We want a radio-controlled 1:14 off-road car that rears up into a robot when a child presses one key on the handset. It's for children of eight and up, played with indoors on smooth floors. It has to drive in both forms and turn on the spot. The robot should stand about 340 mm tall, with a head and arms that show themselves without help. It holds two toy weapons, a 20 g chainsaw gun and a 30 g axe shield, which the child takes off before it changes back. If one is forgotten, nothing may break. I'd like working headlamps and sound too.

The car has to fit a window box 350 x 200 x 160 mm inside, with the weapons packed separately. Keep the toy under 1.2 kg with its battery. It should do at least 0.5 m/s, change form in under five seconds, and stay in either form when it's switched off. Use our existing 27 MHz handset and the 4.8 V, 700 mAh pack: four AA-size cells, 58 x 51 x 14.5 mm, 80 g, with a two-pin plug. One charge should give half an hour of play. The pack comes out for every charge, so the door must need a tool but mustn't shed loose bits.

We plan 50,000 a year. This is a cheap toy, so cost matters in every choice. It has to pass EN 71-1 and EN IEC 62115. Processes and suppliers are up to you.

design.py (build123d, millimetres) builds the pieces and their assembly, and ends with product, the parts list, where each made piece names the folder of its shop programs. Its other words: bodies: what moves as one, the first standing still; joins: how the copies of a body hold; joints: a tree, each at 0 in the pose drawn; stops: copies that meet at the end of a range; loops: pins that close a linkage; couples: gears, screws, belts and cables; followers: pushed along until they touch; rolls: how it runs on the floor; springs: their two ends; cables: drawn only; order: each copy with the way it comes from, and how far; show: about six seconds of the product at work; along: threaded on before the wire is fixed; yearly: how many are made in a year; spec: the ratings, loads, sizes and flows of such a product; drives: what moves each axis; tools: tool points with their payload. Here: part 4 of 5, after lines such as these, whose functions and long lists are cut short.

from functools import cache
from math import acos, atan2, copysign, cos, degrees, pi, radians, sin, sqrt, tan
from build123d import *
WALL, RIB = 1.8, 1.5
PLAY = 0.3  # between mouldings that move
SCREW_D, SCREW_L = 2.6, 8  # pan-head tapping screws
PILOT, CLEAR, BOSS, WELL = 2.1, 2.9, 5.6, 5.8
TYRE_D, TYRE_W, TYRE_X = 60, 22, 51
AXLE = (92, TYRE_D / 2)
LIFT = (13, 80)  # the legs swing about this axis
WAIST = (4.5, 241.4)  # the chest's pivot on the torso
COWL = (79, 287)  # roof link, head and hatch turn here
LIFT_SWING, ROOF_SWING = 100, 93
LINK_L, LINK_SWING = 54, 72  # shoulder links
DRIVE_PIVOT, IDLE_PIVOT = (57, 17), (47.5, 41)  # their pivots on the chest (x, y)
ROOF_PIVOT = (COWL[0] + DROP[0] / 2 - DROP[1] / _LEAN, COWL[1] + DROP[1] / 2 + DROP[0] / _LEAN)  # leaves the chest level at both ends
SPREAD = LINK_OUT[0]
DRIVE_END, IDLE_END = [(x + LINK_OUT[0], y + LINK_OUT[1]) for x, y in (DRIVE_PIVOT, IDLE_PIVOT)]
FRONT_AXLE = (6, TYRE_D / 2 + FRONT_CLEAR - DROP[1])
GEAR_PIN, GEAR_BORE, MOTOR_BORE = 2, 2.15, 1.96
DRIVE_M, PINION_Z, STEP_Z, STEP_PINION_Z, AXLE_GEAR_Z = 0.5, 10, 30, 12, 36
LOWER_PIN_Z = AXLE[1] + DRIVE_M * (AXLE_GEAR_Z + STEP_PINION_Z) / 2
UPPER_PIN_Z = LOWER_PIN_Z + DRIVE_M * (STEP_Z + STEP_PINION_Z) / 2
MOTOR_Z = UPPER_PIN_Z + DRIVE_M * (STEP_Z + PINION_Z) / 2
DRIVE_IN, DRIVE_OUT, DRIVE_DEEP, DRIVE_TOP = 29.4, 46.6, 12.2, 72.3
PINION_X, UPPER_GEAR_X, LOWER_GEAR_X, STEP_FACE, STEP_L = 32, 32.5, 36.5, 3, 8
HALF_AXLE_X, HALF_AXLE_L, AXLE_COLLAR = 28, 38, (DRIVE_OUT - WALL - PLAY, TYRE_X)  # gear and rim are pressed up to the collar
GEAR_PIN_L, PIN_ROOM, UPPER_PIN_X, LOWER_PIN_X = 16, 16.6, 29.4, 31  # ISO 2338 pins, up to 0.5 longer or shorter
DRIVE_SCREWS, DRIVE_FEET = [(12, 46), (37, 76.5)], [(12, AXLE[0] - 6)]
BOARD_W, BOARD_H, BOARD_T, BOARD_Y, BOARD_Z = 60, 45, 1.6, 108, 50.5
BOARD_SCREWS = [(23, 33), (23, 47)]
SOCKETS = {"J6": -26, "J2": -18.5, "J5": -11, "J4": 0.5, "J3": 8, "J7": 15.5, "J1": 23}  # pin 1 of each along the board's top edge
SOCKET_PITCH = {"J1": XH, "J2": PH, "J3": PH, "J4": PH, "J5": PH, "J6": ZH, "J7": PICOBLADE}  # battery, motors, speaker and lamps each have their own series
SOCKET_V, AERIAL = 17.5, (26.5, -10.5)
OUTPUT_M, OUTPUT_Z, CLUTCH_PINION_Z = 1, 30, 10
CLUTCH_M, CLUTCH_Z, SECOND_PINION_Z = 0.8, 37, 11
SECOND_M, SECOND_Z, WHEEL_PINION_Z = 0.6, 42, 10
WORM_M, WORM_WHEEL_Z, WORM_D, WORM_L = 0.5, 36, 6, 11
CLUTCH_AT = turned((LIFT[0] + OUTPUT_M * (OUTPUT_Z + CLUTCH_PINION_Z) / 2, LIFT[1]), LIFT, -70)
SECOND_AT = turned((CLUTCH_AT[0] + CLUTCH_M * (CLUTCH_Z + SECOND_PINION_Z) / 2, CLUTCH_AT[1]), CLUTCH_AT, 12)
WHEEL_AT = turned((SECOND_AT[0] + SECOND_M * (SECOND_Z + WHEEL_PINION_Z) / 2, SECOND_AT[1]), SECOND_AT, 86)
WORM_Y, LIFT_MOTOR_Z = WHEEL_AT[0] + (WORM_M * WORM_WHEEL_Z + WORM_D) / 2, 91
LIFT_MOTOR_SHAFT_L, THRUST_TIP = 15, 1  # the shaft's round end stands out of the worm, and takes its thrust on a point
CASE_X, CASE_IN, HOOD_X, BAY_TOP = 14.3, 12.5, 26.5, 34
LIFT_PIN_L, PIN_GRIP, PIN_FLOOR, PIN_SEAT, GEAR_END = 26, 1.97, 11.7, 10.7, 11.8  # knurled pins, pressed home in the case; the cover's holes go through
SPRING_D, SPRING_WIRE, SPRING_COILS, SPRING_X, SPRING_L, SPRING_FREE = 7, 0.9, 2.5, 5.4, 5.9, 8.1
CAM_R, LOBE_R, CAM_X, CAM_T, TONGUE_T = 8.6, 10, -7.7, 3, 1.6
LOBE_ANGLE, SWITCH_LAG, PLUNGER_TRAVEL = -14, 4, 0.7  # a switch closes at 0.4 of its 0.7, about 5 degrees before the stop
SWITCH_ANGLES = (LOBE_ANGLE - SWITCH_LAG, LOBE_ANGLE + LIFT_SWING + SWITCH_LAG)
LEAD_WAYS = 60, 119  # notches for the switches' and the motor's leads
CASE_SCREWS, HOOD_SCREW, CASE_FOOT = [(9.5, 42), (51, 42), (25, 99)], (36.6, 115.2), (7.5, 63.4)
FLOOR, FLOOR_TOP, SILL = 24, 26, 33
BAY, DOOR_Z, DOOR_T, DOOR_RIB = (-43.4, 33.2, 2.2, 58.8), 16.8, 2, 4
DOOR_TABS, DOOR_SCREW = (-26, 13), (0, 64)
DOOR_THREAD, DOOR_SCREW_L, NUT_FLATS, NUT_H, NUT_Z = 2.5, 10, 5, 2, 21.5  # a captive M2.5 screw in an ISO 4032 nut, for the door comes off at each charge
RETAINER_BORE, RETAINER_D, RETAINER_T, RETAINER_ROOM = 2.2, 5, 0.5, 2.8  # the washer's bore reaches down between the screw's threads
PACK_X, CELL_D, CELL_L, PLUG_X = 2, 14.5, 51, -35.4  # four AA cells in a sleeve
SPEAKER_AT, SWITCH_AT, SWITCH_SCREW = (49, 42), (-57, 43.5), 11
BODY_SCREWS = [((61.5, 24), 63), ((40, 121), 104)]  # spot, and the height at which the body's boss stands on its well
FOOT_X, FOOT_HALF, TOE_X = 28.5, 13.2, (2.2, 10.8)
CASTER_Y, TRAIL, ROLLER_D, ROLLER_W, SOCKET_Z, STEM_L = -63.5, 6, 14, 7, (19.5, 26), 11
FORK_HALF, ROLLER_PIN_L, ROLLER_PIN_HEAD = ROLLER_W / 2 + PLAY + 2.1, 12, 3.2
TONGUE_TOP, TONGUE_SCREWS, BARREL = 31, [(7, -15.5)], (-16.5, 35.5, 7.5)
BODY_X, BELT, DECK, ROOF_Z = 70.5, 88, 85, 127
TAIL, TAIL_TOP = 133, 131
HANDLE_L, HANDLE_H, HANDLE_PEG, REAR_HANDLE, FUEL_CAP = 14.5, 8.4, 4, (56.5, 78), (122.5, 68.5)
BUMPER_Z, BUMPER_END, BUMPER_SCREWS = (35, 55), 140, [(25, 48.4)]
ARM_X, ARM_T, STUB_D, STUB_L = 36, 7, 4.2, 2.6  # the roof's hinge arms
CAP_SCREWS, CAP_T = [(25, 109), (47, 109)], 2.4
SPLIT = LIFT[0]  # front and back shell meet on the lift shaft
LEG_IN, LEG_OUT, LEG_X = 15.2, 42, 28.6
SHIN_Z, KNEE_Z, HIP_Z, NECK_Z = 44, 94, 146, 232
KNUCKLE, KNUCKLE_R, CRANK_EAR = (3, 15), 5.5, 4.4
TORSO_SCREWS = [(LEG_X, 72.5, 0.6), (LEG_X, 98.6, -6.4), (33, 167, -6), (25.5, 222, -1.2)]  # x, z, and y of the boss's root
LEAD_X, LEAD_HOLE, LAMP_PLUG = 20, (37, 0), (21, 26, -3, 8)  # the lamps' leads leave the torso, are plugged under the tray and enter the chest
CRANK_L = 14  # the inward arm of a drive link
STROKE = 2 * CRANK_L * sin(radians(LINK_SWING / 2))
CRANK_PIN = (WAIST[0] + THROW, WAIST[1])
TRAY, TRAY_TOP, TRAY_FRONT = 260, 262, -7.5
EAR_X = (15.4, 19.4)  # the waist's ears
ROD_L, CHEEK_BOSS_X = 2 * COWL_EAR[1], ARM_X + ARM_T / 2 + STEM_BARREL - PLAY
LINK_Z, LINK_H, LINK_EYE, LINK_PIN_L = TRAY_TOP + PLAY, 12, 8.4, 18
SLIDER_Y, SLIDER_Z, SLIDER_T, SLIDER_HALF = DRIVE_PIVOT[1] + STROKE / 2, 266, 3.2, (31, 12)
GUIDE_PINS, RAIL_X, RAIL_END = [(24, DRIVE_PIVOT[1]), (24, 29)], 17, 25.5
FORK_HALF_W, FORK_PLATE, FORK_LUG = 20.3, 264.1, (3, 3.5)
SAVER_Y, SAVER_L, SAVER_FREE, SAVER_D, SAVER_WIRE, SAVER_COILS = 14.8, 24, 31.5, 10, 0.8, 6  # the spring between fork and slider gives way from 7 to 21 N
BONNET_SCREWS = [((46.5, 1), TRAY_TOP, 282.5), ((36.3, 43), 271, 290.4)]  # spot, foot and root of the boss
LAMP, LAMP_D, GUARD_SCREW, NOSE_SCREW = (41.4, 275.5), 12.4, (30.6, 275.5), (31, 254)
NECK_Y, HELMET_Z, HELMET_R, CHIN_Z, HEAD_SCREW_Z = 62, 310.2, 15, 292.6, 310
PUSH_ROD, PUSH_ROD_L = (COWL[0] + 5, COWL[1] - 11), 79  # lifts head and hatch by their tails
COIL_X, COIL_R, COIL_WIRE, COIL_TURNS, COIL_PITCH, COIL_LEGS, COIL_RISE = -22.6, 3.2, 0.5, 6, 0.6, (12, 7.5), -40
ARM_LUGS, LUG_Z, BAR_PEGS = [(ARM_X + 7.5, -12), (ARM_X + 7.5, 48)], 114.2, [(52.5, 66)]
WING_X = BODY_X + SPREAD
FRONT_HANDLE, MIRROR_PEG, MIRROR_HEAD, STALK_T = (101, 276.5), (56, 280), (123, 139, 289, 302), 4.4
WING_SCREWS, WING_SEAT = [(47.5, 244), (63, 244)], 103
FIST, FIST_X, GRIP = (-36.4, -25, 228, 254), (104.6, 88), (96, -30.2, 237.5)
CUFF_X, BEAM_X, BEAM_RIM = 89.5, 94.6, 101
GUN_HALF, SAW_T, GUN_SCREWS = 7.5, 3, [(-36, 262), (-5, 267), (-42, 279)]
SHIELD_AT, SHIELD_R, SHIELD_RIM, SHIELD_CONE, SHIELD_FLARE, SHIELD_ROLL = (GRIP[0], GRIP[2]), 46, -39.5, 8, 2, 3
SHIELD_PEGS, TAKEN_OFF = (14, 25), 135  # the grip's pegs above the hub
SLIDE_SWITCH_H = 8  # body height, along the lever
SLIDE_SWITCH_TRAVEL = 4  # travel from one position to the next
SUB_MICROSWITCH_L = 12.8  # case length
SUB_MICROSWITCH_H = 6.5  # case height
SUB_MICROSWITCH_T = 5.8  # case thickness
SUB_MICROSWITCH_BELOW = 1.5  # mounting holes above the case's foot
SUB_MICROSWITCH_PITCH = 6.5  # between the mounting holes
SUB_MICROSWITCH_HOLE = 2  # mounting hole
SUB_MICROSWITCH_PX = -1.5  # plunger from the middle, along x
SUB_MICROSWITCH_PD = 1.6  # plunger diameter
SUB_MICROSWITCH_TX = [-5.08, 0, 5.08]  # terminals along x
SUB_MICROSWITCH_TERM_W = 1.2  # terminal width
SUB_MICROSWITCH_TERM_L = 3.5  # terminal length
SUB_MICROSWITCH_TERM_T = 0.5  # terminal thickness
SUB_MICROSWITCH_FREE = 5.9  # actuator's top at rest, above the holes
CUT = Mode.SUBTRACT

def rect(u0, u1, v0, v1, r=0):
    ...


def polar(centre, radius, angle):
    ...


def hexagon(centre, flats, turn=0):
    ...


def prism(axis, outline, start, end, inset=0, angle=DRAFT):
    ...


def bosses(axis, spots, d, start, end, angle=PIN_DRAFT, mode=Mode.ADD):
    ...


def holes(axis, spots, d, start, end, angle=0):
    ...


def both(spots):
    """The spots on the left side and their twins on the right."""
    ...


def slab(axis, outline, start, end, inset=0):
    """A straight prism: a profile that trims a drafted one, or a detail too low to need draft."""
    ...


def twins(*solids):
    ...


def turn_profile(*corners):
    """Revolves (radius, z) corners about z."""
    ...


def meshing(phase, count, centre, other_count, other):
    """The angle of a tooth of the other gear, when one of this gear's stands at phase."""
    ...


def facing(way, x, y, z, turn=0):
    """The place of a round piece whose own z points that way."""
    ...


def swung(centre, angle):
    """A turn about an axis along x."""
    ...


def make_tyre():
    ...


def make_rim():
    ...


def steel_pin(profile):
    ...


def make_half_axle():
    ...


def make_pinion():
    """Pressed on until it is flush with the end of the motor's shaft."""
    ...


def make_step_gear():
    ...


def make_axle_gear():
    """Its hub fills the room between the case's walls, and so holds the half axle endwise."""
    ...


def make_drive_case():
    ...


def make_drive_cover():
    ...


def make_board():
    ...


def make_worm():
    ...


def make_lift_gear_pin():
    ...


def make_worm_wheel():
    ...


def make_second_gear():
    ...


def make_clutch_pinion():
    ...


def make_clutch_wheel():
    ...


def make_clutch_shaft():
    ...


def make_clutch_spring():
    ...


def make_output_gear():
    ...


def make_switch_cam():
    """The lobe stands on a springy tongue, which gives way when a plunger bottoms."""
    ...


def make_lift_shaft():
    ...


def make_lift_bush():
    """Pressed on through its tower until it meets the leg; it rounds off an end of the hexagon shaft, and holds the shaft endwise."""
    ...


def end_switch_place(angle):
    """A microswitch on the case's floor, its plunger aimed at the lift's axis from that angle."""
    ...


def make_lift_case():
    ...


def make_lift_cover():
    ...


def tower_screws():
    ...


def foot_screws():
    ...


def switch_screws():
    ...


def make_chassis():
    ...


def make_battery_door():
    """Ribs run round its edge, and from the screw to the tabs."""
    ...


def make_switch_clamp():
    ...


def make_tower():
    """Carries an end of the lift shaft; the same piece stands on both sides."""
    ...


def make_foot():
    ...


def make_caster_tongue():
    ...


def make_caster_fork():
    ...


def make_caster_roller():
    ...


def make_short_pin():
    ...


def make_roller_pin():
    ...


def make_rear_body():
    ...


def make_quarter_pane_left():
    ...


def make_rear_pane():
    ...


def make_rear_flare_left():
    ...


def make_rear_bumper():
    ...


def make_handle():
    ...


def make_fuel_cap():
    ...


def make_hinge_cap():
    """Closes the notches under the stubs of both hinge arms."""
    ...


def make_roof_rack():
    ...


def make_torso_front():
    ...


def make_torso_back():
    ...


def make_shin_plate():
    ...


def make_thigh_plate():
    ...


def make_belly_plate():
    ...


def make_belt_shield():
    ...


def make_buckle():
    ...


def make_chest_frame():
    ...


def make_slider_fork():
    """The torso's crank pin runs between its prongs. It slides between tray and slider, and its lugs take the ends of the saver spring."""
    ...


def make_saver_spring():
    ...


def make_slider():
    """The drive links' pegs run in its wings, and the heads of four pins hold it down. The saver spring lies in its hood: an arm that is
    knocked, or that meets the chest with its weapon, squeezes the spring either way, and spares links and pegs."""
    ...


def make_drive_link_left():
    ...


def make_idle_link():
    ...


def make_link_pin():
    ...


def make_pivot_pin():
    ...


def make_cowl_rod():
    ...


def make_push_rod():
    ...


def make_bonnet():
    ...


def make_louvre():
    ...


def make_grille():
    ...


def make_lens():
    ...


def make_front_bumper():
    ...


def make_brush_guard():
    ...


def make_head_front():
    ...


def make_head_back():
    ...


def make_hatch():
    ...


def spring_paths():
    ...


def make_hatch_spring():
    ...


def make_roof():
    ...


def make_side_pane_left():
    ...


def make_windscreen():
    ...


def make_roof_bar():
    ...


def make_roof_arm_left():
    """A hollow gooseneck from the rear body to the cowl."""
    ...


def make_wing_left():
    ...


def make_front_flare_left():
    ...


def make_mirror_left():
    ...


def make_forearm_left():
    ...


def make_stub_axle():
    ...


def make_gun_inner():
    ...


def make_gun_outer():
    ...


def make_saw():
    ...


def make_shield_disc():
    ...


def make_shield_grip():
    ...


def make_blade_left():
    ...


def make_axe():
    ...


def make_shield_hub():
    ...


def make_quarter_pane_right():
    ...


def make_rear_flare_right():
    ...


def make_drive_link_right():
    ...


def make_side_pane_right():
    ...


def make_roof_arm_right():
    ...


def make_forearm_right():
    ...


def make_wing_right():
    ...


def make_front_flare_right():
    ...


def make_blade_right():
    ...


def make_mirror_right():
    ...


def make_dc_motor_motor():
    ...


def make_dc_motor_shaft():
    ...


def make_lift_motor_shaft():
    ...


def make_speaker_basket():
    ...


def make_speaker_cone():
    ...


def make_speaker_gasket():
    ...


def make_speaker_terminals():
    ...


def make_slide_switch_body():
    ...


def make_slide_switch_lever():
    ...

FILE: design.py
def make_sub_microswitch_case():
    top = SUB_MICROSWITCH_H - SUB_MICROSWITCH_BELOW
    with BuildPart() as case:
        with Locations((0, top - SUB_MICROSWITCH_H / 2, SUB_MICROSWITCH_T / 2)):
            Box(SUB_MICROSWITCH_L, SUB_MICROSWITCH_H, SUB_MICROSWITCH_T)
        chamfer(case.edges().filter_by(Axis.Z), 0.4)
        with Locations((-SUB_MICROSWITCH_PITCH / 2, 0, SUB_MICROSWITCH_T / 2), (SUB_MICROSWITCH_PITCH / 2, 0, SUB_MICROSWITCH_T / 2)):
            Cylinder(SUB_MICROSWITCH_HOLE / 2, SUB_MICROSWITCH_T, mode=Mode.SUBTRACT)
        with Locations(Location((SUB_MICROSWITCH_PX, top - 1, SUB_MICROSWITCH_T / 2), (90, 0, 0))):
            Cylinder(SUB_MICROSWITCH_PD / 2 + 0.05, 2.4, mode=Mode.SUBTRACT)  # the plunger's guide
        with BuildSketch(Plane.XY.offset(SUB_MICROSWITCH_T - 1.2)):
            with Locations((0, top - SUB_MICROSWITCH_H / 2)):
                Rectangle(SUB_MICROSWITCH_L, SUB_MICROSWITCH_H)
                Rectangle(SUB_MICROSWITCH_L - 0.4, SUB_MICROSWITCH_H - 0.4, mode=Mode.SUBTRACT)
        extrude(amount=0.15, mode=Mode.SUBTRACT)  # joint of case and cover
    return case.part


def make_sub_microswitch_plunger():
    foot = SUB_MICROSWITCH_H - SUB_MICROSWITCH_BELOW - 1.2
    with BuildPart() as plunger:
        with Locations(Location((SUB_MICROSWITCH_PX, (SUB_MICROSWITCH_FREE + foot) / 2, SUB_MICROSWITCH_T / 2), (90, 0, 0))):
            Cylinder(SUB_MICROSWITCH_PD / 2, SUB_MICROSWITCH_FREE - foot)
        fillet(plunger.edges().group_by(Axis.Y)[-1], SUB_MICROSWITCH_PD / 5)
    return plunger.part


def make_sub_microswitch_terminals():
    with BuildPart() as tabs:
        with Locations(*[(x, -SUB_MICROSWITCH_BELOW - SUB_MICROSWITCH_TERM_L / 2, SUB_MICROSWITCH_T / 2) for x in SUB_MICROSWITCH_TX]):
            Box(SUB_MICROSWITCH_TERM_T, SUB_MICROSWITCH_TERM_L, SUB_MICROSWITCH_TERM_W)
    return tabs.part


def make_screw():
    with BuildPart() as screw:
        turn_profile((0, -SCREW_L), (0.25, -SCREW_L), (SCREW_D / 2, 2.1 - SCREW_L), (SCREW_D / 2, 0), (2.45, 0), (2.45, 1.25), (1.65, 2.15), (0, 2.15))
        add([Rot(0, 0, turn) * prism("z", rect(-1.3, 1.3, -0.3, 0.3), 2.15, 1, angle=5) for turn in (0, 90)], mode=CUT)
    return screw.part


def make_door_screw():
    r = DOOR_THREAD / 2
    with BuildPart() as screw:
        turn_profile((0, -DOOR_SCREW_L), (r - 0.3, -DOOR_SCREW_L), (r, 0.3 - DOOR_SCREW_L), (r, 0), (2.5, 0), (2.5, 0.95), (1.45, 2.1), (0, 2.1))
        add([Rot(0, 0, turn) * prism("z", rect(-1.3, 1.3, -0.3, 0.3), 2.1, 1, angle=5) for turn in (0, 90)], mode=CUT)
    return screw.part


def make_door_nut():
    with BuildPart() as nut:
        add(slab("z", hexagon((0, 0), NUT_FLATS), 0, NUT_H))
        holes("z", [(0, 0)], DOOR_THREAD, 0, NUT_H)
    return nut.part


def make_retainer():
    with BuildPart() as washer:
        turn_profile(*rect(RETAINER_BORE / 2, RETAINER_D / 2, 0, RETAINER_T))
    return washer.part


def dowel(d, length):
    return steel_pin([(0, 0), (d / 2 - 0.2, 0), (d / 2, 0.2), (d / 2, length - 0.2), (d / 2 - 0.2, length), (0, length)])


def make_led():
    with BuildPart() as led:
        turn_profile((0, 0), (1.9, 0), (1.9, 1), (1.5, 1), (1.5, 5.16, 1.45), (0, 5.16))
        add(twins(slab("z", rect(1, 1.5, -0.25, 0.25), -4, 0)))
    return led.part


def make_battery():
    with BuildPart() as pack:
        bosses("y", [((k - 1.5) * CELL_D, 0) for k in range(4)], CELL_D, -CELL_L / 2, CELL_L / 2, 0)
        add(slab("y", rect(-1.5 * CELL_D, 1.5 * CELL_D, -6, 6), -CELL_L / 2, CELL_L / 2))
    return pack.part


def make_battery_plug():
    with BuildPart() as plug:
        add([slab("y", rect(-5.6, 5.6, 0, 7), -12, 2), slab("y", rect(-4, 4, 0, 5.5), 2, 12), slab("y", rect(-1.6, 1.6, 7, 9), -6, 8)])
    return plug.part


def make_lamp_plug():
    x0, x1, y0, y1 = LAMP_PLUG
    with BuildPart() as plug:
        add([slab("z", rect(x0, x1, y0, y1 - 4), TRAY, TRAY - 3.4), slab("z", rect(x0 + 0.4, x1 - 0.4, y1 - 4, y1), TRAY - 0.3, TRAY - 3.1)])
    return plug.part


# ---------------------------------------------------------------- places
HERE = Location()
SIDES = (1, -1)
OUT = {1: "+x", -1: "-x"}
ROOF_UP, HATCH_UP = swung(ROOF_PIVOT, -ROOF_SWING), swung(COWL, -ROOF_SWING)
GUN_AT = Pos(-GRIP[0], 0, 0)
SHIELD_ON = Pos(SHIELD_AT[0], 0, SHIELD_AT[1]) * Rot(0, -SHIELD_ROLL, 0)
BOARD_ON = facing("+y", 0, BOARD_Y, BOARD_Z, 180)
HATCH_SPRING_ON = facing("+x", COIL_X, *COWL, 90 - COIL_RISE)
SPEAKER_ON = facing("-z", *SPEAKER_AT, FLOOR_TOP + 1)
SWITCH_ON = facing("-z", *SWITCH_AT, FLOOR_TOP + SLIDE_SWITCH_H, 90)
LIFT_MOTOR_ON = facing("-z", 0, WORM_Y, LIFT_MOTOR_Z, 90)
WHEEL_MOTORS_ON = [facing(OUT[side], side * DRIVE_IN, AXLE[0], MOTOR_Z) for side in SIDES]
END_SWITCHES_ON = [end_switch_place(angle) for angle in SWITCH_ANGLES]
WHEELS_ON = [facing(OUT[side], side * x, *axle) for x, axle in ((TYRE_X, AXLE), (TYRE_X + SPREAD, FRONT_AXLE)) for side in SIDES]
LOWER_PIN, UPPER_PIN, MOTOR_AT = [(AXLE[0], z) for z in (LOWER_PIN_Z, UPPER_PIN_Z, MOTOR_Z)]
LOWER_PHASE = meshing(0, AXLE_GEAR_Z, AXLE, STEP_PINION_Z, LOWER_PIN)
UPPER_PHASE = meshing(LOWER_PHASE, STEP_Z, LOWER_PIN, STEP_PINION_Z, UPPER_PIN)
PINION_PHASE = meshing(UPPER_PHASE, STEP_Z, UPPER_PIN, PINION_Z, MOTOR_AT)
CLUTCH_PHASE = meshing(0, OUTPUT_Z, LIFT, CLUTCH_PINION_Z, CLUTCH_AT)
SECOND_PHASE = meshing(CLUTCH_PHASE, CLUTCH_Z, CLUTCH_AT, SECOND_PINION_Z, SECOND_AT)
WHEEL_PHASE = meshing(SECOND_PHASE, SECOND_Z, SECOND_AT, WHEEL_PINION_Z, WHEEL_AT)
WORM_Z = LIFT_MOTOR_Z - LIFT_MOTOR_SHAFT_L + THRUST_TIP
WORM_PHASE = -90 - 360 * ((WHEEL_AT[1] - WORM_Z) / (pi * WORM_M) + WHEEL_PHASE * WORM_WHEEL_Z / 360)


def geared(x, spot, phase):
    return [facing(OUT[side], side * x, *spot, side * phase) for side in SIDES]


def link_place(side, pivot):
    return Pos(side * pivot[0], pivot[1], LINK_Z) * Rot(0, 0, side * (90 - LINK_SWING))


def upright(spots, z, way):
    return [facing(way, x, y, z) for x, y in spots]


def lengthwise(spots, y, way):
    return [facing(way, x, y, z) for x, z in spots]


LINK_PINS = upright(both([DRIVE_PIVOT, IDLE_PIVOT]), LINK_Z + LINK_H + PLAY, "+z") + upright(both([DRIVE_END, IDLE_END]), LINK_Z + LINK_H, "+z")  # the arms hang on the last four heads
SHORT_PINS = [*upright([(0, CASTER_Y)], SOCKET_Z[1] + PLAY, "+z"), *upright(both(GUIDE_PINS), SLIDER_Z + SLIDER_T + PLAY, "+z"), *geared(CHEEK_BOSS_X + PLAY, COWL, 0)]  # caster, slider, roof arms
PIVOT_PINS = [*geared(EAR_X[1], WAIST, 0), facing("+x", KNUCKLE[0] + CRANK_EAR, *CRANK_PIN)]  # the waist, and the crank pin
SCREWS = {  # by what they fasten; a screw's z points out of its hole
    "drive cover": lengthwise(both(DRIVE_SCREWS), AXLE[0] + WALL, "+y"),
    "board": lengthwise(both(BOARD_SCREWS), BOARD_Y + BOARD_T, "+y"),
    "lift cover": [facing("+x", WALL, *spot) for spot in CASE_SCREWS] + [facing("+x", WALL - 5, *HOOD_SCREW)],
    "switch": upright(switch_screws(), FLOOR_TOP + SLIDE_SWITCH_H + WALL, "+z"),
    "drive case": upright(both(DRIVE_FEET), FLOOR, "-z"),
    "lift case": upright(both([CASE_FOOT]), BAY_TOP - WALL, "-z"),
    "towers": upright(tower_screws(), FLOOR, "-z"),
    "feet": upright(foot_screws() + both(TONGUE_SCREWS), FLOOR, "-z"),
    "torso": lengthwise(both([(x, z) for x, z, _ in TORSO_SCREWS]), SPLIT + WALL, "+y"),
    "rear bumper": lengthwise(both(BUMPER_SCREWS), TAIL - 2.25, "-y"),
    "hinge cap": upright(both(CAP_SCREWS), ROOF_PIVOT[1] - STUB_D / 2 - 0.1 - CAP_T, "-z"),
    "roof": [ROOF_UP * place for place in upright(both(ARM_LUGS), LUG_Z - 2, "-z")],
    "rear body": [place for spot, seat in BODY_SCREWS for place in upright(both([spot]), seat - WALL, "-z")],
    "nose": lengthwise(both([GUARD_SCREW, NOSE_SCREW]), TRAY_FRONT + 1.88, "+y"),
    "bonnet": upright(both([BONNET_SCREWS[0][0]]), TRAY, "-z") + upright(both([BONNET_SCREWS[1][0]]), BONNET_SCREWS[1][1] - WALL, "-z"),
    "head": lengthwise([(0, HEAD_SCREW_Z)], NECK_Y + WALL, "+y"),
    "left wing": [facing("-x", WING_SEAT - WALL, *spot) for spot in WING_SCREWS],
    "right wing": [facing("+x", WALL - WING_SEAT, *spot) for spot in WING_SCREWS],
    "gun": [GUN_AT * facing("-x", -1.6 - WALL, *spot) for spot in GUN_SCREWS],
}


def screws(*groups):
    owners = [group for group, places in SCREWS.items() for _ in places]
    return [f"Screw-{k + 1}" for k, owner in enumerate(owners) if owner in groups]


if __name__ == "__main__":
    screw, tyre, rim, pinion, step_gear, axle_gear = make_screw(), make_tyre(), make_rim(), make_pinion(), make_step_gear(), make_axle_gear()
    motor, motor_shaft, handle, stem = make_dc_motor_motor(), make_dc_motor_shaft(), make_handle(), make_short_pin()
    tower, foot, idle_link, link_pin, lift_gear_pin = make_tower(), make_foot(), make_idle_link(), make_link_pin(), make_lift_gear_pin()
    shin_plate, thigh_plate, lens, led, plunger = make_shin_plate(), make_thigh_plate(), make_lens(), make_led(), make_sub_microswitch_plunger()
    assembly = Compound(children=[
        HERE * make_chassis(),  # Chassis-1
        HERE * make_battery_door(),  # Battery door-1
        facing("-z", *DOOR_SCREW, DOOR_Z - DOOR_T) * make_door_screw(),  # Door screw-1
        facing("+z", *DOOR_SCREW, DOOR_Z + RETAINER_ROOM - RETAINER_T) * make_retainer(),  # Retaining washer-1
        facing("+z", *DOOR_SCREW, NUT_Z, 30) * make_door_nut(),  # Door nut-1
        Pos(PACK_X, (BAY[2] + BAY[3]) / 2, DOOR_Z + CELL_D / 2) * make_battery(),  # Battery-1
        Pos(PLUG_X, 29, DOOR_Z) * make_battery_plug(),  # Battery plug-1
        SPEAKER_ON * make_speaker_basket(),  # Speaker basket-1
        SPEAKER_ON * make_speaker_cone(),  # Speaker cone-1
        SPEAKER_ON * make_speaker_gasket(),  # Speaker gasket-1
        SPEAKER_ON * make_speaker_terminals(),  # Speaker terminals-1
        SWITCH_ON * make_slide_switch_body(),  # Power switch-1
        SWITCH_ON * make_slide_switch_lever(),  # Power switch lever-1
        Pos(*SWITCH_AT, FLOOR_TOP + SLIDE_SWITCH_H) * make_switch_clamp(),  # Switch clamp-1
        HERE * make_drive_case(),  # Drive case-1
        HERE * make_drive_cover(),  # Drive cover-1
        BOARD_ON * make_board(),  # Board-1
        *[place * motor for place in WHEEL_MOTORS_ON],  # Motor
        *[place * motor_shaft for place in WHEEL_MOTORS_ON],  # Motor shaft
        LIFT_MOTOR_ON * make_dc_motor_motor(),  # Lift motor-1
        LIFT_MOTOR_ON * make_lift_motor_shaft(),  # Lift motor shaft-1
        *[place * pinion for place in geared(PINION_X, MOTOR_AT, PINION_PHASE)],  # Pinion
        *[place * step_gear for place in geared(UPPER_GEAR_X, UPPER_PIN, UPPER_PHASE) + geared(LOWER_GEAR_X, LOWER_PIN, LOWER_PHASE)],  # Step gear
        *[place * dowel(GEAR_PIN, GEAR_PIN_L) for x, spot in ((UPPER_PIN_X, UPPER_PIN), (LOWER_PIN_X, LOWER_PIN)) for place in geared(x + (PIN_ROOM - GEAR_PIN_L) / 2, spot, 0)],  # Gear pin
        *[place * axle_gear for place in geared(DRIVE_IN + WALL + PLAY, AXLE, 0)],  # Axle gear
        *[place * make_half_axle() for place in geared(HALF_AXLE_X + HALF_AXLE_L, AXLE, 0)],  # Half axle
        *[place * rim for place in WHEELS_ON],  # Rim
        *[place * tyre for place in WHEELS_ON],  # Tyre
        HERE * make_lift_case(),  # Lift case-1
        HERE * make_lift_cover(),  # Lift cover-1
        facing("+z", 0, WORM_Y, WORM_Z, WORM_PHASE) * make_worm(),  # Worm-1
        facing("+x", 0, *WHEEL_AT, WHEEL_PHASE) * make_worm_wheel(),  # Worm wheel-1
        facing("+x", 0, *SECOND_AT, SECOND_PHASE) * make_second_gear(),  # Second gear-1
        *[facing("+x", LIFT_PIN_L - PIN_FLOOR, *spot) * lift_gear_pin for spot in (WHEEL_AT, SECOND_AT)],  # Lift gear pin
        facing("+x", 0, *CLUTCH_AT, CLUTCH_PHASE) * make_clutch_wheel(),  # Clutch wheel-1
        facing("+x", 0, *CLUTCH_AT, CLUTCH_PHASE) * make_clutch_pinion(),  # Clutch pinion-1
        facing("+x", 0, *CLUTCH_AT) * make_clutch_shaft(),  # Clutch shaft-1
        facing("+x", SPRING_X, *CLUTCH_AT) * make_clutch_spring(),  # Clutch spring-1
        facing("+x", 0, *LIFT) * make_output_gear(),  # Output gear-1
        facing("+x", 0, *LIFT) * make_switch_cam(),  # Switch cam-1
        facing("+x", 0, *LIFT) * make_lift_shaft(),  # Lift shaft-1
        *[place * make_lift_bush() for place in geared(LEG_OUT, LIFT, 0)],  # Lift bush
        *[place * make_sub_microswitch_case() for place in END_SWITCHES_ON],  # End switch
        *[place * make_sub_microswitch_terminals() for place in END_SWITCHES_ON],  # End switch terminals
        *[place * Pos(0, -pressed, 0) * plunger for place, pressed in zip(END_SWITCHES_ON, (PLUNGER_TRAVEL, 0))],  # End switch plunger
        *[Pos(0, LIFT[0], 0) * Rot(0, 0, turn) * tower for turn in (0, 180)],  # Tower
        *[Pos(side * FOOT_X, 0, 0) * foot for side in SIDES],  # Foot
        HERE * make_caster_tongue(),  # Caster tongue-1
        Pos(0, CASTER_Y, 0) * make_caster_fork(),  # Caster fork-1
        facing("+x", 0, CASTER_Y - TRAIL, ROLLER_D / 2) * make_caster_roller(),  # Caster roller-1
        facing("-x", -FORK_HALF, CASTER_Y - TRAIL, ROLLER_D / 2) * make_roller_pin(),  # Roller pin-1
        *[place * stem for place in SHORT_PINS],  # Short pin
        HERE * make_rear_body(),  # Rear body-1
        HERE * make_quarter_pane_left(),  # Left quarter pane-1
        HERE * make_quarter_pane_right(),  # Right quarter pane-1
        HERE * make_rear_pane(),  # Rear pane-1
        HERE * make_rear_flare_left(),  # Left rear flare-1
        HERE * make_rear_flare_right(),  # Right rear flare-1
        HERE * make_rear_bumper(),  # Rear bumper-1
        *[place * handle for place in geared(BODY_X, REAR_HANDLE, 0) + geared(WING_X, FRONT_HANDLE, 0)],  # Door handle
        facing("+x", BODY_X, *FUEL_CAP) * make_fuel_cap(),  # Fuel cap-1
        Pos(0, 0, ROOF_PIVOT[1] - STUB_D / 2 - 0.1) * make_hinge_cap(),  # Hinge cap-1
        HERE * make_roof_rack(),  # Roof rack-1

        HERE * make_torso_front(),  # Torso front-1
        HERE * make_torso_back(),  # Torso back-1
        *[Pos(side * LEG_X, 0, 0) * shin_plate for side in SIDES],  # Shin plate
        *[Pos(side * LEG_X, 0, 0) * thigh_plate for side in SIDES],  # Thigh plate
        HERE * make_belly_plate(),  # Belly plate-1
        HERE * make_belt_shield(),  # Belt shield-1
        HERE * make_buckle(),  # Buckle-1
        *[place * make_pivot_pin() for place in PIVOT_PINS],  # Pivot pin
        HERE * make_chest_frame(),  # Chest frame-1
        Pos(0, SLIDER_Y, SLIDER_Z) * make_slider(),  # Slider-1
        HERE * make_slider_fork(),  # Slider fork-1
        facing("+y", 0, SAVER_Y, FORK_PLATE + SAVER_D / 2) * make_saver_spring(),  # Saver spring-1
        link_place(1, DRIVE_PIVOT) * make_drive_link_left(),  # Left drive link-1
        link_place(-1, DRIVE_PIVOT) * make_drive_link_right(),  # Right drive link-1
        *[link_place(side, IDLE_PIVOT) * Rot(0, 0, 90 - side * 90) * idle_link for side in SIDES],  # Idle link
        *[place * link_pin for place in LINK_PINS],  # Link pin
        HERE * make_bonnet(),  # Bonnet-1
        HERE * make_louvre(),  # Louvre-1
        HERE * make_grille(),  # Grille-1
        *[place * lens for place in lengthwise(both([LAMP]), TRAY_FRONT, "-y")],  # Lens
        *[place * led for place in lengthwise(both([LAMP]), TRAY_FRONT + 2.85, "-y")],  # LED
        HERE * make_lamp_plug(),  # Lamp plug-1
        HERE * make_front_bumper(),  # Front bumper-1
        HERE * make_brush_guard(),  # Brush guard-1
        HERE * make_head_front(),  # Head front-1
        HERE * make_head_back(),  # Head back-1
        HATCH_UP * make_hatch(),  # Hatch-1
        HATCH_SPRING_ON * make_hatch_spring(),  # Hatch spring-1
        facing("+x", ROD_L / 2, *COWL) * make_cowl_rod(),  # Cowl rod-1
        ROOF_UP * make_roof(),  # Roof-1
        ROOF_UP * make_side_pane_left(),  # Left side pane-1
        ROOF_UP * make_side_pane_right(),  # Right side pane-1
        ROOF_UP * make_windscreen(),  # Windscreen-1
        ROOF_UP * make_roof_bar(),  # Roof bar-1
        ROOF_UP * make_roof_arm_left(),  # Left roof arm-1
        ROOF_UP * make_roof_arm_right(),  # Right roof arm-1
        facing("+x", PUSH_ROD_L / 2, *PUSH_ROD) * make_push_rod(),  # Push rod-1
        HERE * make_forearm_left(),  # Left forearm-1
        HERE * make_forearm_right(),  # Right forearm-1
        HERE * make_wing_left(),  # Left wing-1
        HERE * make_wing_right(),  # Right wing-1
        HERE * make_front_flare_left(),  # Left front flare-1
        HERE * make_front_flare_right(),  # Right front flare-1
        HERE * make_mirror_left(),  # Left mirror-1
        HERE * make_mirror_right(),  # Right mirror-1
        *[facing(OUT[-side], side * (CUFF_X - PLAY), *FRONT_AXLE) * make_stub_axle() for side in SIDES],  # Stub axle
        GUN_AT * make_gun_inner(),  # Gun inner half-1
        GUN_AT * make_gun_outer(),  # Gun outer half-1
        GUN_AT * make_saw(),  # Saw-1
        SHIELD_ON * make_shield_disc(),  # Shield disc-1
        Pos(SHIELD_AT[0], 0, SHIELD_AT[1]) * make_shield_grip(),  # Shield grip-1
        SHIELD_ON * make_axe(),  # Axe-1
        SHIELD_ON * make_blade_left(),  # Left blade-1
        SHIELD_ON * make_blade_right(),  # Right blade-1
        SHIELD_ON * make_shield_hub(),  # Shield hub-1
        *[place * screw for places in SCREWS.values() for place in places],  # Screw
    ])


YELLOW, BLACK, WHITE, RED, SMOKE = "#fbb50c plastic", "#232325 plastic", "white plastic", "#b5202e plastic", "#2c2c30 plastic"
GOLD, SILVER = "#dfa21e paint", "#dcdce2 paint"
POM = "acetal (POM)"
MOULDED = {  # by material and finish
    ("ABS", YELLOW): ["Rear body", "Roof", "Bonnet", "Hatch", "Left wing", "Right wing", "Left mirror", "Right mirror", "Gun inner half", "Gun outer half"],
    ("ABS", BLACK): ["Chassis", "Battery door", "Switch clamp", "Drive case", "Drive cover", "Lift case", "Lift cover", "Tower", "Caster tongue", "Left rear flare", "Right rear flare",
                     "Rear bumper", "Hinge cap", "Roof rack", "Torso front", "Torso back", "Chest frame", "Louvre", "Front bumper", "Brush guard", "Head front", "Head back",
                     "Roof bar", "Left roof arm", "Right roof arm", "Left front flare", "Right front flare", "Shield disc", "Shield grip", "Foot"],
    ("ABS", RED): ["Belt shield", "Shield hub"],
    ("ABS", GOLD): ["Shin plate", "Thigh plate", "Belly plate"],
    ("ABS", SILVER): ["Left forearm", "Right forearm", "Saw", "Axe", "Left blade", "Right blade", "Buckle"],
    ("ABS", "chrome"): ["Rim", "Grille", "Door handle", "Fuel cap"],
    ("ABS", SMOKE): ["Left quarter pane", "Right quarter pane", "Rear pane", "Left side pane", "Right side pane", "Windscreen"],
    ("PS", "clear"): ["Lens"],
    ("TPE", "black rubber"): ["Tyre"],
    (POM, WHITE): ["Pinion", "Step gear", "Axle gear", "Worm", "Second gear", "Clutch pinion", "Switch cam", "Caster fork", "Caster roller"],
    (POM, BLACK): ["Lift bush", "Slider", "Slider fork", "Left drive link", "Right drive link", "Idle link"],
    ("PA6", WHITE): ["Worm wheel", "Clutch wheel", "Output gear"],
}
MADE = {**MOULDED,
        ("cold-heading steel C10C", "zinc steel"): ["Half axle", "Stub axle", "Short pin", "Link pin", "Pivot pin", "Roller pin", "Clutch shaft", "Cowl rod", "Push rod", "Lift shaft", "Lift gear pin"],
        ("spring steel", "steel"): ["Saver spring"],
        ("stainless steel 304", "stainless steel"): ["Clutch spring", "Hatch spring"],
        ("FR4", "green"): ["Board"]}
MOTOR = "small brushed DC motor 130, 6 V, 12500 rpm, knurled shaft, 100 nF in the end cap"
LIFT_MOTOR = "small brushed DC motor 130, 6 V, 19000 rpm, 2.3 A at stall, knurled shaft 15 with a round end, 100 nF in the end cap"
SPEAKER = "small loudspeaker 28 x 5, 8 ohm, 0.5 W"
SWITCH, MICROSWITCH = "slide switch SPDT, 12.7 x 6.9, 4 mm travel, lever 4, 3 A", "subminiature microswitch 12.8 x 6.5 x 5.8, 1 A 125 V, PCB"
VOLTS, MOTOR_VOLTS = 4.8, 6
WHEEL_WINDING, LIFT_WINDING = (12500, 0.0036), (19000, 0.0054)  # rpm unloaded, and N m at stall
LIFT_EFFICIENCY = 0.34 * 0.94 * 0.9 ** 3  # worm, its thrust point, three spur stages
X, Y, Z = [1, 0, 0], [0, 1, 0], [0, 0, 1]
HANDS = {"left": 1, "right": -1}


def copies(piece, *numbers):
    return [f"{piece}-{number}" for number in numbers]


def ones(*pieces):
    return [f"{piece}-1" for piece in pieces]


def unit(name, material, finish, grams, **words):
    return {"bought": name, "material": material, "finish": finish, "grams": grams, **words}


def hinge(name, on, at, axis=X, moves=None, **words):
    return {"name": name, "type": "hinge", "on": on, "moves": moves or name, "at": list(at), "axis": axis, **words}


def slide(name, on, at, axis, travel, **words):
    return {"name": name, "type": "slide", "on": on, "moves": name, "at": list(at), "axis": list(axis), "range": travel, **words}


def mesh(follows, drive, teeth_driving, teeth_following, *between):
    return {"follows": follows, "drive": drive, "ratio": -teeth_driving / teeth_following, "between": list(between)}


def rating(winding, ratio, efficiency):
    """What a motor gives through its gears on the pack's voltage."""
    rpm, torque = [value * VOLTS / MOTOR_VOLTS for value in winding]
    stall = torque * ratio * efficiency
    return {"rated": round(stall / 2, 3), "peak": round(stall, 3), "speed": round(6 * rpm / ratio / 2)}


def leg_tip(end):
    return list((HATCH_SPRING_ON * Pos(spring_paths()[1 + end] @ 1)).position)


bodies = {
    "base": [],
    "legs": ones("Torso front", "Torso back", "Belly plate", "Belt shield", "Buckle", "Lift shaft", "Output gear", "Switch cam") + ["Pivot pin-3"]
    + copies("Lift bush", 1, 2) + copies("Shin plate", 1, 2) + copies("Thigh plate", 1, 2) + screws("torso"),
    "chest": ones("Chest frame", "Bonnet", "Louvre", "Grille", "Front bumper", "Brush guard", "Cowl rod", "Hatch spring", "Lamp plug") + copies("Pivot pin", 1, 2) + copies("Lens", 1, 2)
    + copies("LED", 1, 2) + copies("Short pin", 2, 3, 4, 5) + copies("Link pin", 1, 2, 3, 4) + screws("nose", "bonnet"),  # the spring's coils lie loose round the hatch's sleeve
    "roof": ones("Roof", "Left side pane", "Right side pane", "Windscreen", "Roof bar", "Push rod", "Left roof arm", "Right roof arm") + copies("Short pin", 6, 7) + screws("roof"),
    "slider": ones("Slider", "Slider fork", "Saver spring"),  # the slider gives way on its fork above 7 N
    "head": ones("Head front", "Head back") + screws("head"),
    "hatch": ["Hatch-1"],
    "clutch": ones("Clutch pinion", "Clutch wheel", "Clutch shaft", "Clutch spring"),  # the wheel slips on the others at about 1 N m
    "second gear": ["Second gear-1"],
    "worm wheel": ["Worm wheel-1"],
    "lift motor": ["Worm-1", "Lift motor shaft-1"],
    "up switch": ["End switch plunger-1"],
    "down switch": ["End switch plunger-2"],
    "power switch": ["Power switch lever-1"],
    "caster": ones("Caster fork", "Short pin", "Roller pin"),
    "roller": ["Caster roller-1"],
    "gun": ones("Gun inner half", "Gun outer half", "Saw") + screws("gun"),
    "shield": ones("Shield disc", "Shield grip", "Axe", "Left blade", "Right blade", "Shield hub"),
}
joints = [
    hinge("lift", "base", (0, *LIFT), moves="legs", range=[0, LIFT_SWING]),
    hinge("waist", "legs", (0, *WAIST), moves="chest", range=[-LIFT_SWING, 0]),
    hinge("roof", "base", (0, *ROOF_PIVOT), range=[0, ROOF_SWING]),
    slide("slider", "chest", (0, SLIDER_Y, SLIDER_Z), Y, [-STROKE, 0]),
    hinge("head", "chest", (0, *COWL), range=[0, ROOF_SWING]),
    hinge("hatch", "chest", (0, *COWL), range=[0, ROOF_SWING]),
    hinge("clutch", "base", (0, *CLUTCH_AT)),
    hinge("second gear", "base", (0, *SECOND_AT)),
    hinge("worm wheel", "base", (0, *WHEEL_AT)),
    hinge("lift motor", "base", (0, WORM_Y, LIFT_MOTOR_Z), Z),
    *[slide(name, "base", (0, *polar(LIFT, LOBE_R, angle)), (0, *polar((0, 0), 1, angle)), travel)
      for name, angle, travel in zip(("up switch", "down switch"), SWITCH_ANGLES, ([-PLUNGER_TRAVEL, 0], [0, PLUNGER_TRAVEL]))],
    slide("power switch", "base", (*SWITCH_AT, FLOOR), Y, [-SLIDE_SWITCH_TRAVEL, 0], holds_by=["Power switch lever-1", "Power switch-1"]),
    hinge("caster", "base", (0, CASTER_Y, SOCKET_Z[0]), Z),
    hinge("roller", "caster", (0, CASTER_Y - TRAIL, ROLLER_D / 2)),
    slide("gun", "right arm", (-GRIP[0], GRIP[1], FIST[3]), Z, [0, TAKEN_OFF], loose=True),
    slide("shield", "left arm", (*GRIP[:2], FIST[3]), Z, [0, TAKEN_OFF], loose=True),
]
loops = [{"between": ["roof", "chest"], "at": [0, *COWL], "axis": X},
         {"between": ["slider", "legs"], "type": "slot", "at": [0, *CRANK_PIN], "axis": X, "along": Z}]
couples = [mesh("clutch", "lift", OUTPUT_Z, CLUTCH_PINION_Z, "Clutch pinion-1", "Output gear-1"),
           mesh("second gear", "clutch", CLUTCH_Z, SECOND_PINION_Z, "Second gear-1", "Clutch wheel-1"),
           mesh("worm wheel", "second gear", SECOND_Z, WHEEL_PINION_Z, "Worm wheel-1", "Second gear-1"),
           mesh("lift motor", "worm wheel", WORM_WHEEL_Z, 1, "Worm-1", "Worm wheel-1")]
pressed = [ones("Clutch pinion", "Clutch shaft"), ones("Short pin", "Caster fork"), ones("Roller pin", "Caster fork"), ones("Torso back") + ["Pivot pin-3"], ones("Cowl rod", "Chest frame"),
           ones("Worm", "Lift motor shaft"), ones("Door nut", "Chassis"), ones("Retaining washer", "Door screw")]
cemented = [ones(trim, on) for on, trims in {
    "Chassis": ["Speaker gasket"], "Rear body": ["Rear pane", "Fuel cap", "Roof rack"], "Roof": ["Windscreen", "Roof bar"], "Torso front": ["Belly plate"],
    "Belly plate": ["Belt shield", "Buckle"], "Bonnet": ["Louvre"], "Chest frame": ["Lamp plug"], "Shield disc": ["Shield hub", "Axe", "Shield grip"]}.items() for trim in trims]
for k, (hand, side) in enumerate(HANDS.items(), 1):
    Hand, down = hand.title(), [0, 0, -side]
    bodies |= {f"{hand} wheel": [f"{piece}-{k}" for piece in ("Rim", "Tyre", "Half axle", "Axle gear")],
               f"{hand} lower gear": [f"Step gear-{k + 2}"], f"{hand} upper gear": [f"Step gear-{k}"], f"{hand} motor": [f"Pinion-{k}", f"Motor shaft-{k}"],
               f"{hand} drive link": [f"{Hand} drive link-1"], f"{hand} idle link": [f"Idle link-{k}"],
               f"{hand} arm": ones(f"{Hand} forearm", f"{Hand} wing", f"{Hand} front flare", f"{Hand} mirror") + [f"Door handle-{k + 2}"] + copies("Link pin", k + 4, k + 6) + screws(f"{hand} wing"),
               f"{hand} front wheel": [f"Rim-{k + 2}", f"Tyre-{k + 2}", f"Stub axle-{k}"]}
    at = lambda spot: (side * spot[0], spot[1], LINK_Z)
    joints += [hinge(f"{hand} wheel", "base", (side * TYRE_X, *AXLE)), hinge(f"{hand} lower gear", "base", (side * LOWER_GEAR_X, *LOWER_PIN)),
               hinge(f"{hand} upper gear", "base", (side * UPPER_GEAR_X, *UPPER_PIN)), hinge(f"{hand} motor", "base", (side * PINION_X, *MOTOR_AT)),
               hinge(f"{hand} drive link", "chest", at(DRIVE_PIVOT), down, range=[-LINK_SWING, 0]), hinge(f"{hand} idle link", "chest", at(IDLE_PIVOT), down, range=[-LINK_SWING, 0]),
               hinge(f"{hand} arm", f"{hand} drive link", at(DRIVE_END), down, range=[0, LINK_SWING]),
               hinge(f"{hand} front wheel", f"{hand} arm", (side * (TYRE_X + SPREAD), *FRONT_AXLE))]
    loops += [{"between": ["slider", f"{hand} drive link"], "type": "slot", "at": list(at(polar(DRIVE_PIVOT, CRANK_L, 180 - LINK_SWING / 2))), "axis": Z, "along": X},
              {"between": [f"{hand} idle link", f"{hand} arm"], "at": list(at(IDLE_END)), "axis": Z}]
    couples += [mesh(f"{hand} lower gear", f"{hand} wheel", AXLE_GEAR_Z, STEP_PINION_Z, f"Step gear-{k + 2}", f"Axle gear-{k}"),
                mesh(f"{hand} upper gear", f"{hand} lower gear", STEP_Z, STEP_PINION_Z, f"Step gear-{k}", f"Step gear-{k + 2}"),
                mesh(f"{hand} motor", f"{hand} upper gear", STEP_Z, PINION_Z, f"Pinion-{k}", f"Step gear-{k}")]
    pressed += [(f"Pinion-{k}", f"Motor shaft-{k}"), (f"Axle gear-{k}", f"Half axle-{k}"), (f"Rim-{k}", f"Half axle-{k}"), (f"Rim-{k + 2}", f"Stub axle-{k}"),
                (f"Tyre-{k}", f"Rim-{k}"), (f"Tyre-{k + 2}", f"Rim-{k + 2}"), ("Push rod-1", f"{Hand} roof arm-1"),  # the tyres are stretched over their rims
                (f"Short pin-{k + 5}", f"{Hand} roof arm-1"), (f"Lift bush-{k}", "Lift shaft-1"), (f"Lift gear pin-{k}", "Lift case-1"),
                *[(pin, "Chest frame-1") for pin in (f"Pivot pin-{k}", *copies("Short pin", k + 1, k + 3), *copies("Link pin", k, k + 2))],
                *[(pin, f"{Hand} forearm-1") for pin in copies("Link pin", k + 4, k + 6)]]
    cemented += [*[(trim, "Rear body-1") for trim in (f"{Hand} rear flare-1", f"{Hand} quarter pane-1", f"Door handle-{k}")],
                 *[(trim, f"{Hand} wing-1") for trim in (f"{Hand} front flare-1", f"{Hand} mirror-1", f"Door handle-{k + 2}")],
                 (f"Shin plate-{k}", "Torso front-1"), (f"Thigh plate-{k}", "Torso front-1"), (f"{Hand} side pane-1", "Roof-1"), (f"LED-{k}", "Chest frame-1"),
                 (f"{Hand} blade-1", "Shield disc-1"), (f"End switch-{k}", "Lift case-1")]


def lead(d, colour, *points):
    """A wire through points on the base, or (body, point) and (body, point, direction) on what moves."""
    stops = [point if isinstance(point[0], str) else ("base", point) for point in points]
    spots = [Vector(*stop[1]) for stop in stops]
    ways = [stop[2] if len(stop) > 2 else (spots[min(k + 1, len(spots) - 1)] - spot).normalized() + (spot - spots[k - 1]).normalized() if 0 < k < len(spots) - 1
            else spots[k or 1] - spots[max(k - 1, 0)] for k, (stop, spot) in enumerate(zip(stops, spots))]
    return {"d": d, "finish": f"{colour} plastic", "through": [[stop[0], list(spot), list(Vector(*way).normalized())] for stop, spot, way in zip(stops, spots, ways)]}


def socket(name, pin, lane=0):
    """The last points of a wire: over the board's top edge and into a pin of its plug."""
    x = -SOCKETS[name] - SOCKET_PITCH[name] * pin
    z = BOARD_Z + SOCKET_V
    return (x, BOARD_Y, z + 11 + lane), (x, BOARD_Y + 15, z + 7), (x, BOARD_Y + 13, z + 0.5), ("base", (x, BOARD_Y + BOARD_T + 6, z), (0, -1, 0))


SWITCH_TOP, HOLE_Y = FLOOR_TOP + SLIDE_SWITCH_H + 3.2, BAY[3] - 7
cables = [
    lead(1.2, "red", (PLUG_X - 1.3, 41, DOOR_Z + 3), (PLUG_X - 1.2, HOLE_Y - 1, DOOR_Z + 7), (PLUG_X - 1, HOLE_Y, BAY_TOP), (-46, 49, 46), (SWITCH_AT[0], SWITCH_AT[1], SWITCH_TOP + 3), (*SWITCH_AT, SWITCH_TOP)),
    lead(1.2, "red", (SWITCH_AT[0], SWITCH_AT[1] + 4.7, SWITCH_TOP), (SWITCH_AT[0] + 0.5, SWITCH_AT[1] + 5.5, 48), (-38, 58, 62), (-28, 78, 77), *socket("J1", 0)),
    lead(1.2, "black", (PLUG_X + 1.3, 41, DOOR_Z + 3), (PLUG_X + 1.2, HOLE_Y - 1, DOOR_Z + 7), (PLUG_X + 1, HOLE_Y, BAY_TOP), (-33, 58, 58), (-26, 78, 77), *socket("J1", 1)),
    *[lead(1.2, colour, (PACK_X - 22 + 3 * k, BAY[2] + 2.8, DOOR_Z + 7), (PLUG_X + 4, BAY[2] + 4 + 2 * k, DOOR_Z + 4), (PLUG_X - 1.3 + 2.6 * k, 13, DOOR_Z + 3.5), (PLUG_X - 1.3 + 2.6 * k, 17, DOOR_Z + 3.5))
      for k, colour in enumerate(("red", "black"))],
]
for k, (way, colour) in enumerate(((1, "red"), (-1, "black"))):
    cables += [lead(1, colour, (side * 1.4, AXLE[0] + way * 6.6, MOTOR_Z + 1), (side * 1.1, AXLE[0] + way * 1.6, DRIVE_TOP - 3), (side * 1.1, AXLE[0] + way * 1.2, DRIVE_TOP + 2), *socket(name, k))
               for side, name in ((1, "J2"), (-1, "J3"))]
    cables += [lead(1, colour, (0, WORM_Y + way * 6.6, LIFT_MOTOR_Z + 28), (way * 1.1, 61, LEAD_WAYS[1] + 0.4), (way * 1.1, 66.5, 114), (way * 1.1, 66.2, 88), (way * 1.1 - 4, 76, 79), *socket("J4", k)),
               lead(0.8, colour, (SPEAKER_AT[0] + way * 1.35, SPEAKER_AT[1] + 8.9, FLOOR_TOP + 4.9), (44 + way, 54, 44), (30 + way, 66, 68), (25 + way, 82, 78), *socket("J6", k))]
    lane, plug = way * 0.6, (sum(LAMP_PLUG[:2]) / 2 + way * 0.6, TRAY - 1.7)
    cables += [lead(0.8, colour, *socket("J7", k)[::-1][1:], (18.6 + lane, 72, 78), (18.6 + lane, 56, 84), ("legs", (18.6 + lane, 13, 62), (0, -1, 0.3)), ("legs", (18.6, 8.3 + lane, 76), (0, 0, 1)),
                    ("legs", (18.6, 8.3 + lane, 140)), ("legs", (21 + lane, 7, 190)), ("legs", (LEAD_X + lane, 10, 214)), ("legs", (LEAD_X + lane, SPLIT - 1.5, NECK_Z), (0, 0, 1)),
                    ("chest", (plug[0], LAMP_PLUG[3], plug[1]), (0, -1, 0))),
               lead(0.8, colour, *[("chest", spot) for spot in ((plug[0], LAMP_PLUG[2], plug[1]), (plug[0] + 1.5, -4.6, plug[1] - 1.5), (31, -2, 256.5 + lane), (LEAD_HOLE[0] + lane, LEAD_HOLE[1], TRAY),
                                                                (LEAD_HOLE[0] + lane, LEAD_HOLE[1], 266), *[(39, 2, 271)] * (1 - k), *[(33, -1, 278), (28, -1, 279), (-31, -1, 279), (-36, -1, 279)] * k,
                                                                (way * (LAMP[0] + 1.25), TRAY_FRONT + 6.85, LAMP[1]))])]
    cables += [lead(0.8, colour, tuple((switch * Pos(SUB_MICROSWITCH_TX[k], -SUB_MICROSWITCH_BELOW - SUB_MICROSWITCH_TERM_L, SUB_MICROSWITCH_T / 2)).position),
                    *[(-9.2 + 1.2 * k, *spot) for spot in way_out], (-1.2 + 1.8 * k, 60, LEAD_WAYS[0] + lane), (-1.2 + 1.8 * k, 66, LEAD_WAYS[0] + lane + 1), (4 + 2 * k, 78, 77), *socket("J5", k + pin))
               for switch, way_out, lane, pin in zip(END_SWITCHES_ON, ([(36, 72), (43, 71.5), (50, 63)], [(20.6, 100), (24, 92), (42, 86), (47, 70), (52, 63)]), (-1, 1), (0, 2))]
(POST_X, POST_Y), POST_R = BODY_SCREWS[1][0], WELL / 2 + RIB + 0.9
cables += [lead(0.8, "red", *[("chest", spot) for spot in ((LAMP[0] - 1.25, TRAY_FRONT + 6.85, LAMP[1]), (34, 2, 279), (-34, 2, 279), (1.25 - LAMP[0], TRAY_FRONT + 6.85, LAMP[1]))]),
           lead(0.8, "white", (-AERIAL[0], BOARD_Y + BOARD_T, BOARD_Z + AERIAL[1]), (-AERIAL[0], 116, 44), (-29, 116, 74), (-33, 115.6, 82),
                *[("base", (*polar((side * POST_X, POST_Y), POST_R, angle), 84 + k), (*polar((0, 0), 1, angle - 90), 0))
                  for k, (side, angle) in enumerate([(-1, 270), (-1, 180), (-1, 90), (1, 90), (1, 0), (1, 270), (-1, 270), (-1, 180), (-1, 90), (-1, 0)])])]  # the aerial, wound round the chassis's rear posts and tied off; its end is free


def put(what, way=None, travel=30, **words):
    names = [what] if isinstance(what, str) else list(what)
    return {"put": names, **({"from": list(way), "travel": travel} if way else {}), **words}


def group(name, *steps):
    return {"group": name, "steps": list(steps)}


UP, DOWN, FRONT, REAR, LEFT, RIGHT = Z, [0, 0, -1], [0, -1, 0], Y, X, [-1, 0, 0]
ROOF_TOP = [0, *polar((0, 0), 1, 90 - ROOF_SWING)]
ROOF_UNDER = [-u for u in ROOF_TOP]
OUTWARD = [(k, hand.title(), [side, 0, 0], [-side, 0, 0]) for k, (hand, side) in enumerate(HANDS.items(), 1)]
ARM_WAY = [[0, 0, -11], [0, -50, 0]]
order = [
    *[step for k, Hand, out, inward in OUTWARD for step in (
        group(f"motor {k}", put([f"Motor-{k}", f"Motor shaft-{k}"]), put(f"Pinion-{k}", out)),
        *[group(f"wheel {n}", put(f"Rim-{n}"), put(f"Tyre-{n}", out)) for n in (k, k + 2)],
        group(f"axle {k}", put(f"Half axle-{k}"), put(f"Axle gear-{k}", inward), put(f"@wheel {k}", out)),
        *[group(f"gear {n}", put(f"Gear pin-{n}"), put(f"Step gear-{n}", inward)) for n in (k, k + 2)],
        group(f"wing {k}", put(f"{Hand} wing-1"), put([f"{Hand} front flare-1", f"{Hand} mirror-1", f"Door handle-{k + 2}"], out)),
        group(f"arm {k}", put(f"{Hand} forearm-1"), put(f"Stub axle-{k}", inward), put(f"@wheel {k + 2}", out), put(f"@wing {k}", out), put(screws(f"{Hand.lower()} wing"), inward)))],
    group("wheel drive", put("Drive case-1"), *[put([f"@{name} {k}", f"@{name} {k + 1}"], REAR) for name, k in (("axle", 1), ("gear", 3), ("gear", 1), ("motor", 1))],  # each gear rolls into mesh as it is laid in
          put("Drive cover-1", REAR), put(screws("drive cover"), REAR), put("Board-1", REAR), put(screws("board"), REAR)),
    group("motor 3", put(["Lift motor-1", "Lift motor shaft-1"]), put("Worm-1", DOWN)),
    group("clutch", put("Clutch shaft-1"), put("Clutch spring-1", RIGHT), put("Clutch wheel-1", RIGHT), put("Clutch pinion-1", RIGHT)),
    group("lift drive", put("Lift case-1"), put(copies("Lift gear pin", 1, 2), LEFT), put("Switch cam-1", LEFT),
          *[put([f"End switch-{k}", f"End switch terminals-{k}", f"End switch plunger-{k}"], LEFT) for k in (1, 2)], put("Output gear-1", LEFT), put("@motor 3", LEFT),
          put("Worm wheel-1", LEFT), put("@clutch", LEFT), put("Second gear-1", LEFT), put("Lift cover-1", LEFT), put(screws("lift cover"), LEFT)),
    group("legs", put("Torso front-1"), put(copies("Shin plate", 1, 2) + copies("Thigh plate", 1, 2) + ["Belly plate-1"], FRONT), put(ones("Belt shield", "Buckle"), FRONT),
          put("Torso back-1", REAR), put(screws("torso"), REAR), put("Pivot pin-3", LEFT)),
    group("fork", put("Caster fork-1"), put("Caster roller-1", DOWN), put("Roller pin-1", RIGHT)),
    group("caster", put("Caster tongue-1"), put("Short pin-1", UP), put("@fork", DOWN)),
    group("roof", put("Roof-1"), put("Left side pane-1", LEFT), put("Right side pane-1", RIGHT), put("Windscreen-1", UP), put("Roof bar-1", ROOF_TOP)),
    group("body", put("Rear body-1"), put(ones("Left quarter pane", "Left rear flare", "Door handle", "Fuel cap"), LEFT), put(ones("Right quarter pane", "Right rear flare") + ["Door handle-2"], RIGHT),
          put(ones("Rear pane", "Rear bumper"), REAR), put(screws("rear bumper"), FRONT), put("Roof rack-1", UP), put("Left roof arm-1", path=ARM_WAY), put("Right roof arm-1", path=ARM_WAY),
          put("Hinge cap-1", DOWN, 100), put(screws("hinge cap"), DOWN, 100), put("Push rod-1", LEFT, 90), put("@roof", REAR, 60), put(screws("roof"), ROOF_UNDER)),
    group("hatch", put("Hatch-1"), put("Hatch spring-1", RIGHT)),
    group("head", put("Head front-1"), put("Head back-1", REAR), put(screws("head"), REAR)),
    group("chest", put("Chest frame-1"), put(ones("Left drive link", "Right drive link") + copies("Idle link", 1, 2), UP), put(copies("Link pin", 1, 2, 3, 4), UP), put("Slider fork-1", UP, 50),
          put("Saver spring-1", UP), put("Slider-1", UP), put(copies("Short pin", 2, 3, 4, 5), UP), put(copies("LED", 1, 2), REAR), put("Lamp plug-1", DOWN),
          put(copies("Lens", 1, 2) + ["Front bumper-1"], FRONT), put("Grille-1", FRONT), put("Brush guard-1", FRONT), put(screws("nose"), REAR),
          put("@hatch", [0, *polar((0, 0), 1, -COIL_RISE)], 40), put("@head", path=[[0, -2, 0], [0, 0, 60]]), put("Cowl rod-1", LEFT, 90), put("Bonnet-1", UP, 80), put(screws("bonnet"), DOWN, 40), put("Louvre-1", UP)),
    group("gun", put("Gun inner half-1"), put("Saw-1", RIGHT), put("Gun outer half-1", RIGHT), put(screws("gun"), RIGHT)),
    group("shield", put("Shield disc-1"), put("Shield grip-1", REAR), put(ones("Axe", "Left blade", "Right blade"), FRONT), put("Shield hub-1", FRONT)),
    put("Chassis-1"), put(ones("Speaker basket", "Speaker cone", "Speaker gasket", "Speaker terminals"), UP), put(ones("Power switch", "Power switch lever"), UP),
    put("Switch clamp-1", UP), put(screws("switch"), UP), put("@wheel drive", UP, 90), put(screws("drive case"), DOWN), put(copies("Foot", 1, 2), UP), put("@caster", UP, 50), put(screws("feet"), DOWN),
    put(copies("Tower", 1, 2), UP), put(screws("towers"), DOWN), put("Door nut-1", UP), put("@lift drive", UP, 90), put(screws("lift case"), DOWN), put("@legs", path=[[0, -6, 0], [0, 0, 100]]),
    put("Lift shaft-1", LEFT, 110), put("Lift bush-1", LEFT), put("Lift bush-2", RIGHT), put("@body", UP, 240), put(screws("rear body"), DOWN, 90),
    put("@chest", UP, 80), put("Pivot pin-1", LEFT, 60), put("Pivot pin-2", RIGHT, 60), put("Short pin-6", LEFT), put("Short pin-7", RIGHT),
    put("@arm 1", LEFT, 60), put("@arm 2", RIGHT, 60), put(copies("Link pin", 5, 6, 7, 8), UP),
    put("Battery-1", DOWN), put("Battery plug-1", DOWN), put("Retaining washer-1", DOWN), put("Battery door-1", path=[[0, 5, 0], [0, 0, -20]]), put("Door screw-1", DOWN),
    put("@gun", UP, 60), put("@shield", UP, TAKEN_OFF),
]

product = {
    "name": "Radio-controlled transforming car robot, 1:14",
    "yearly": 50000,
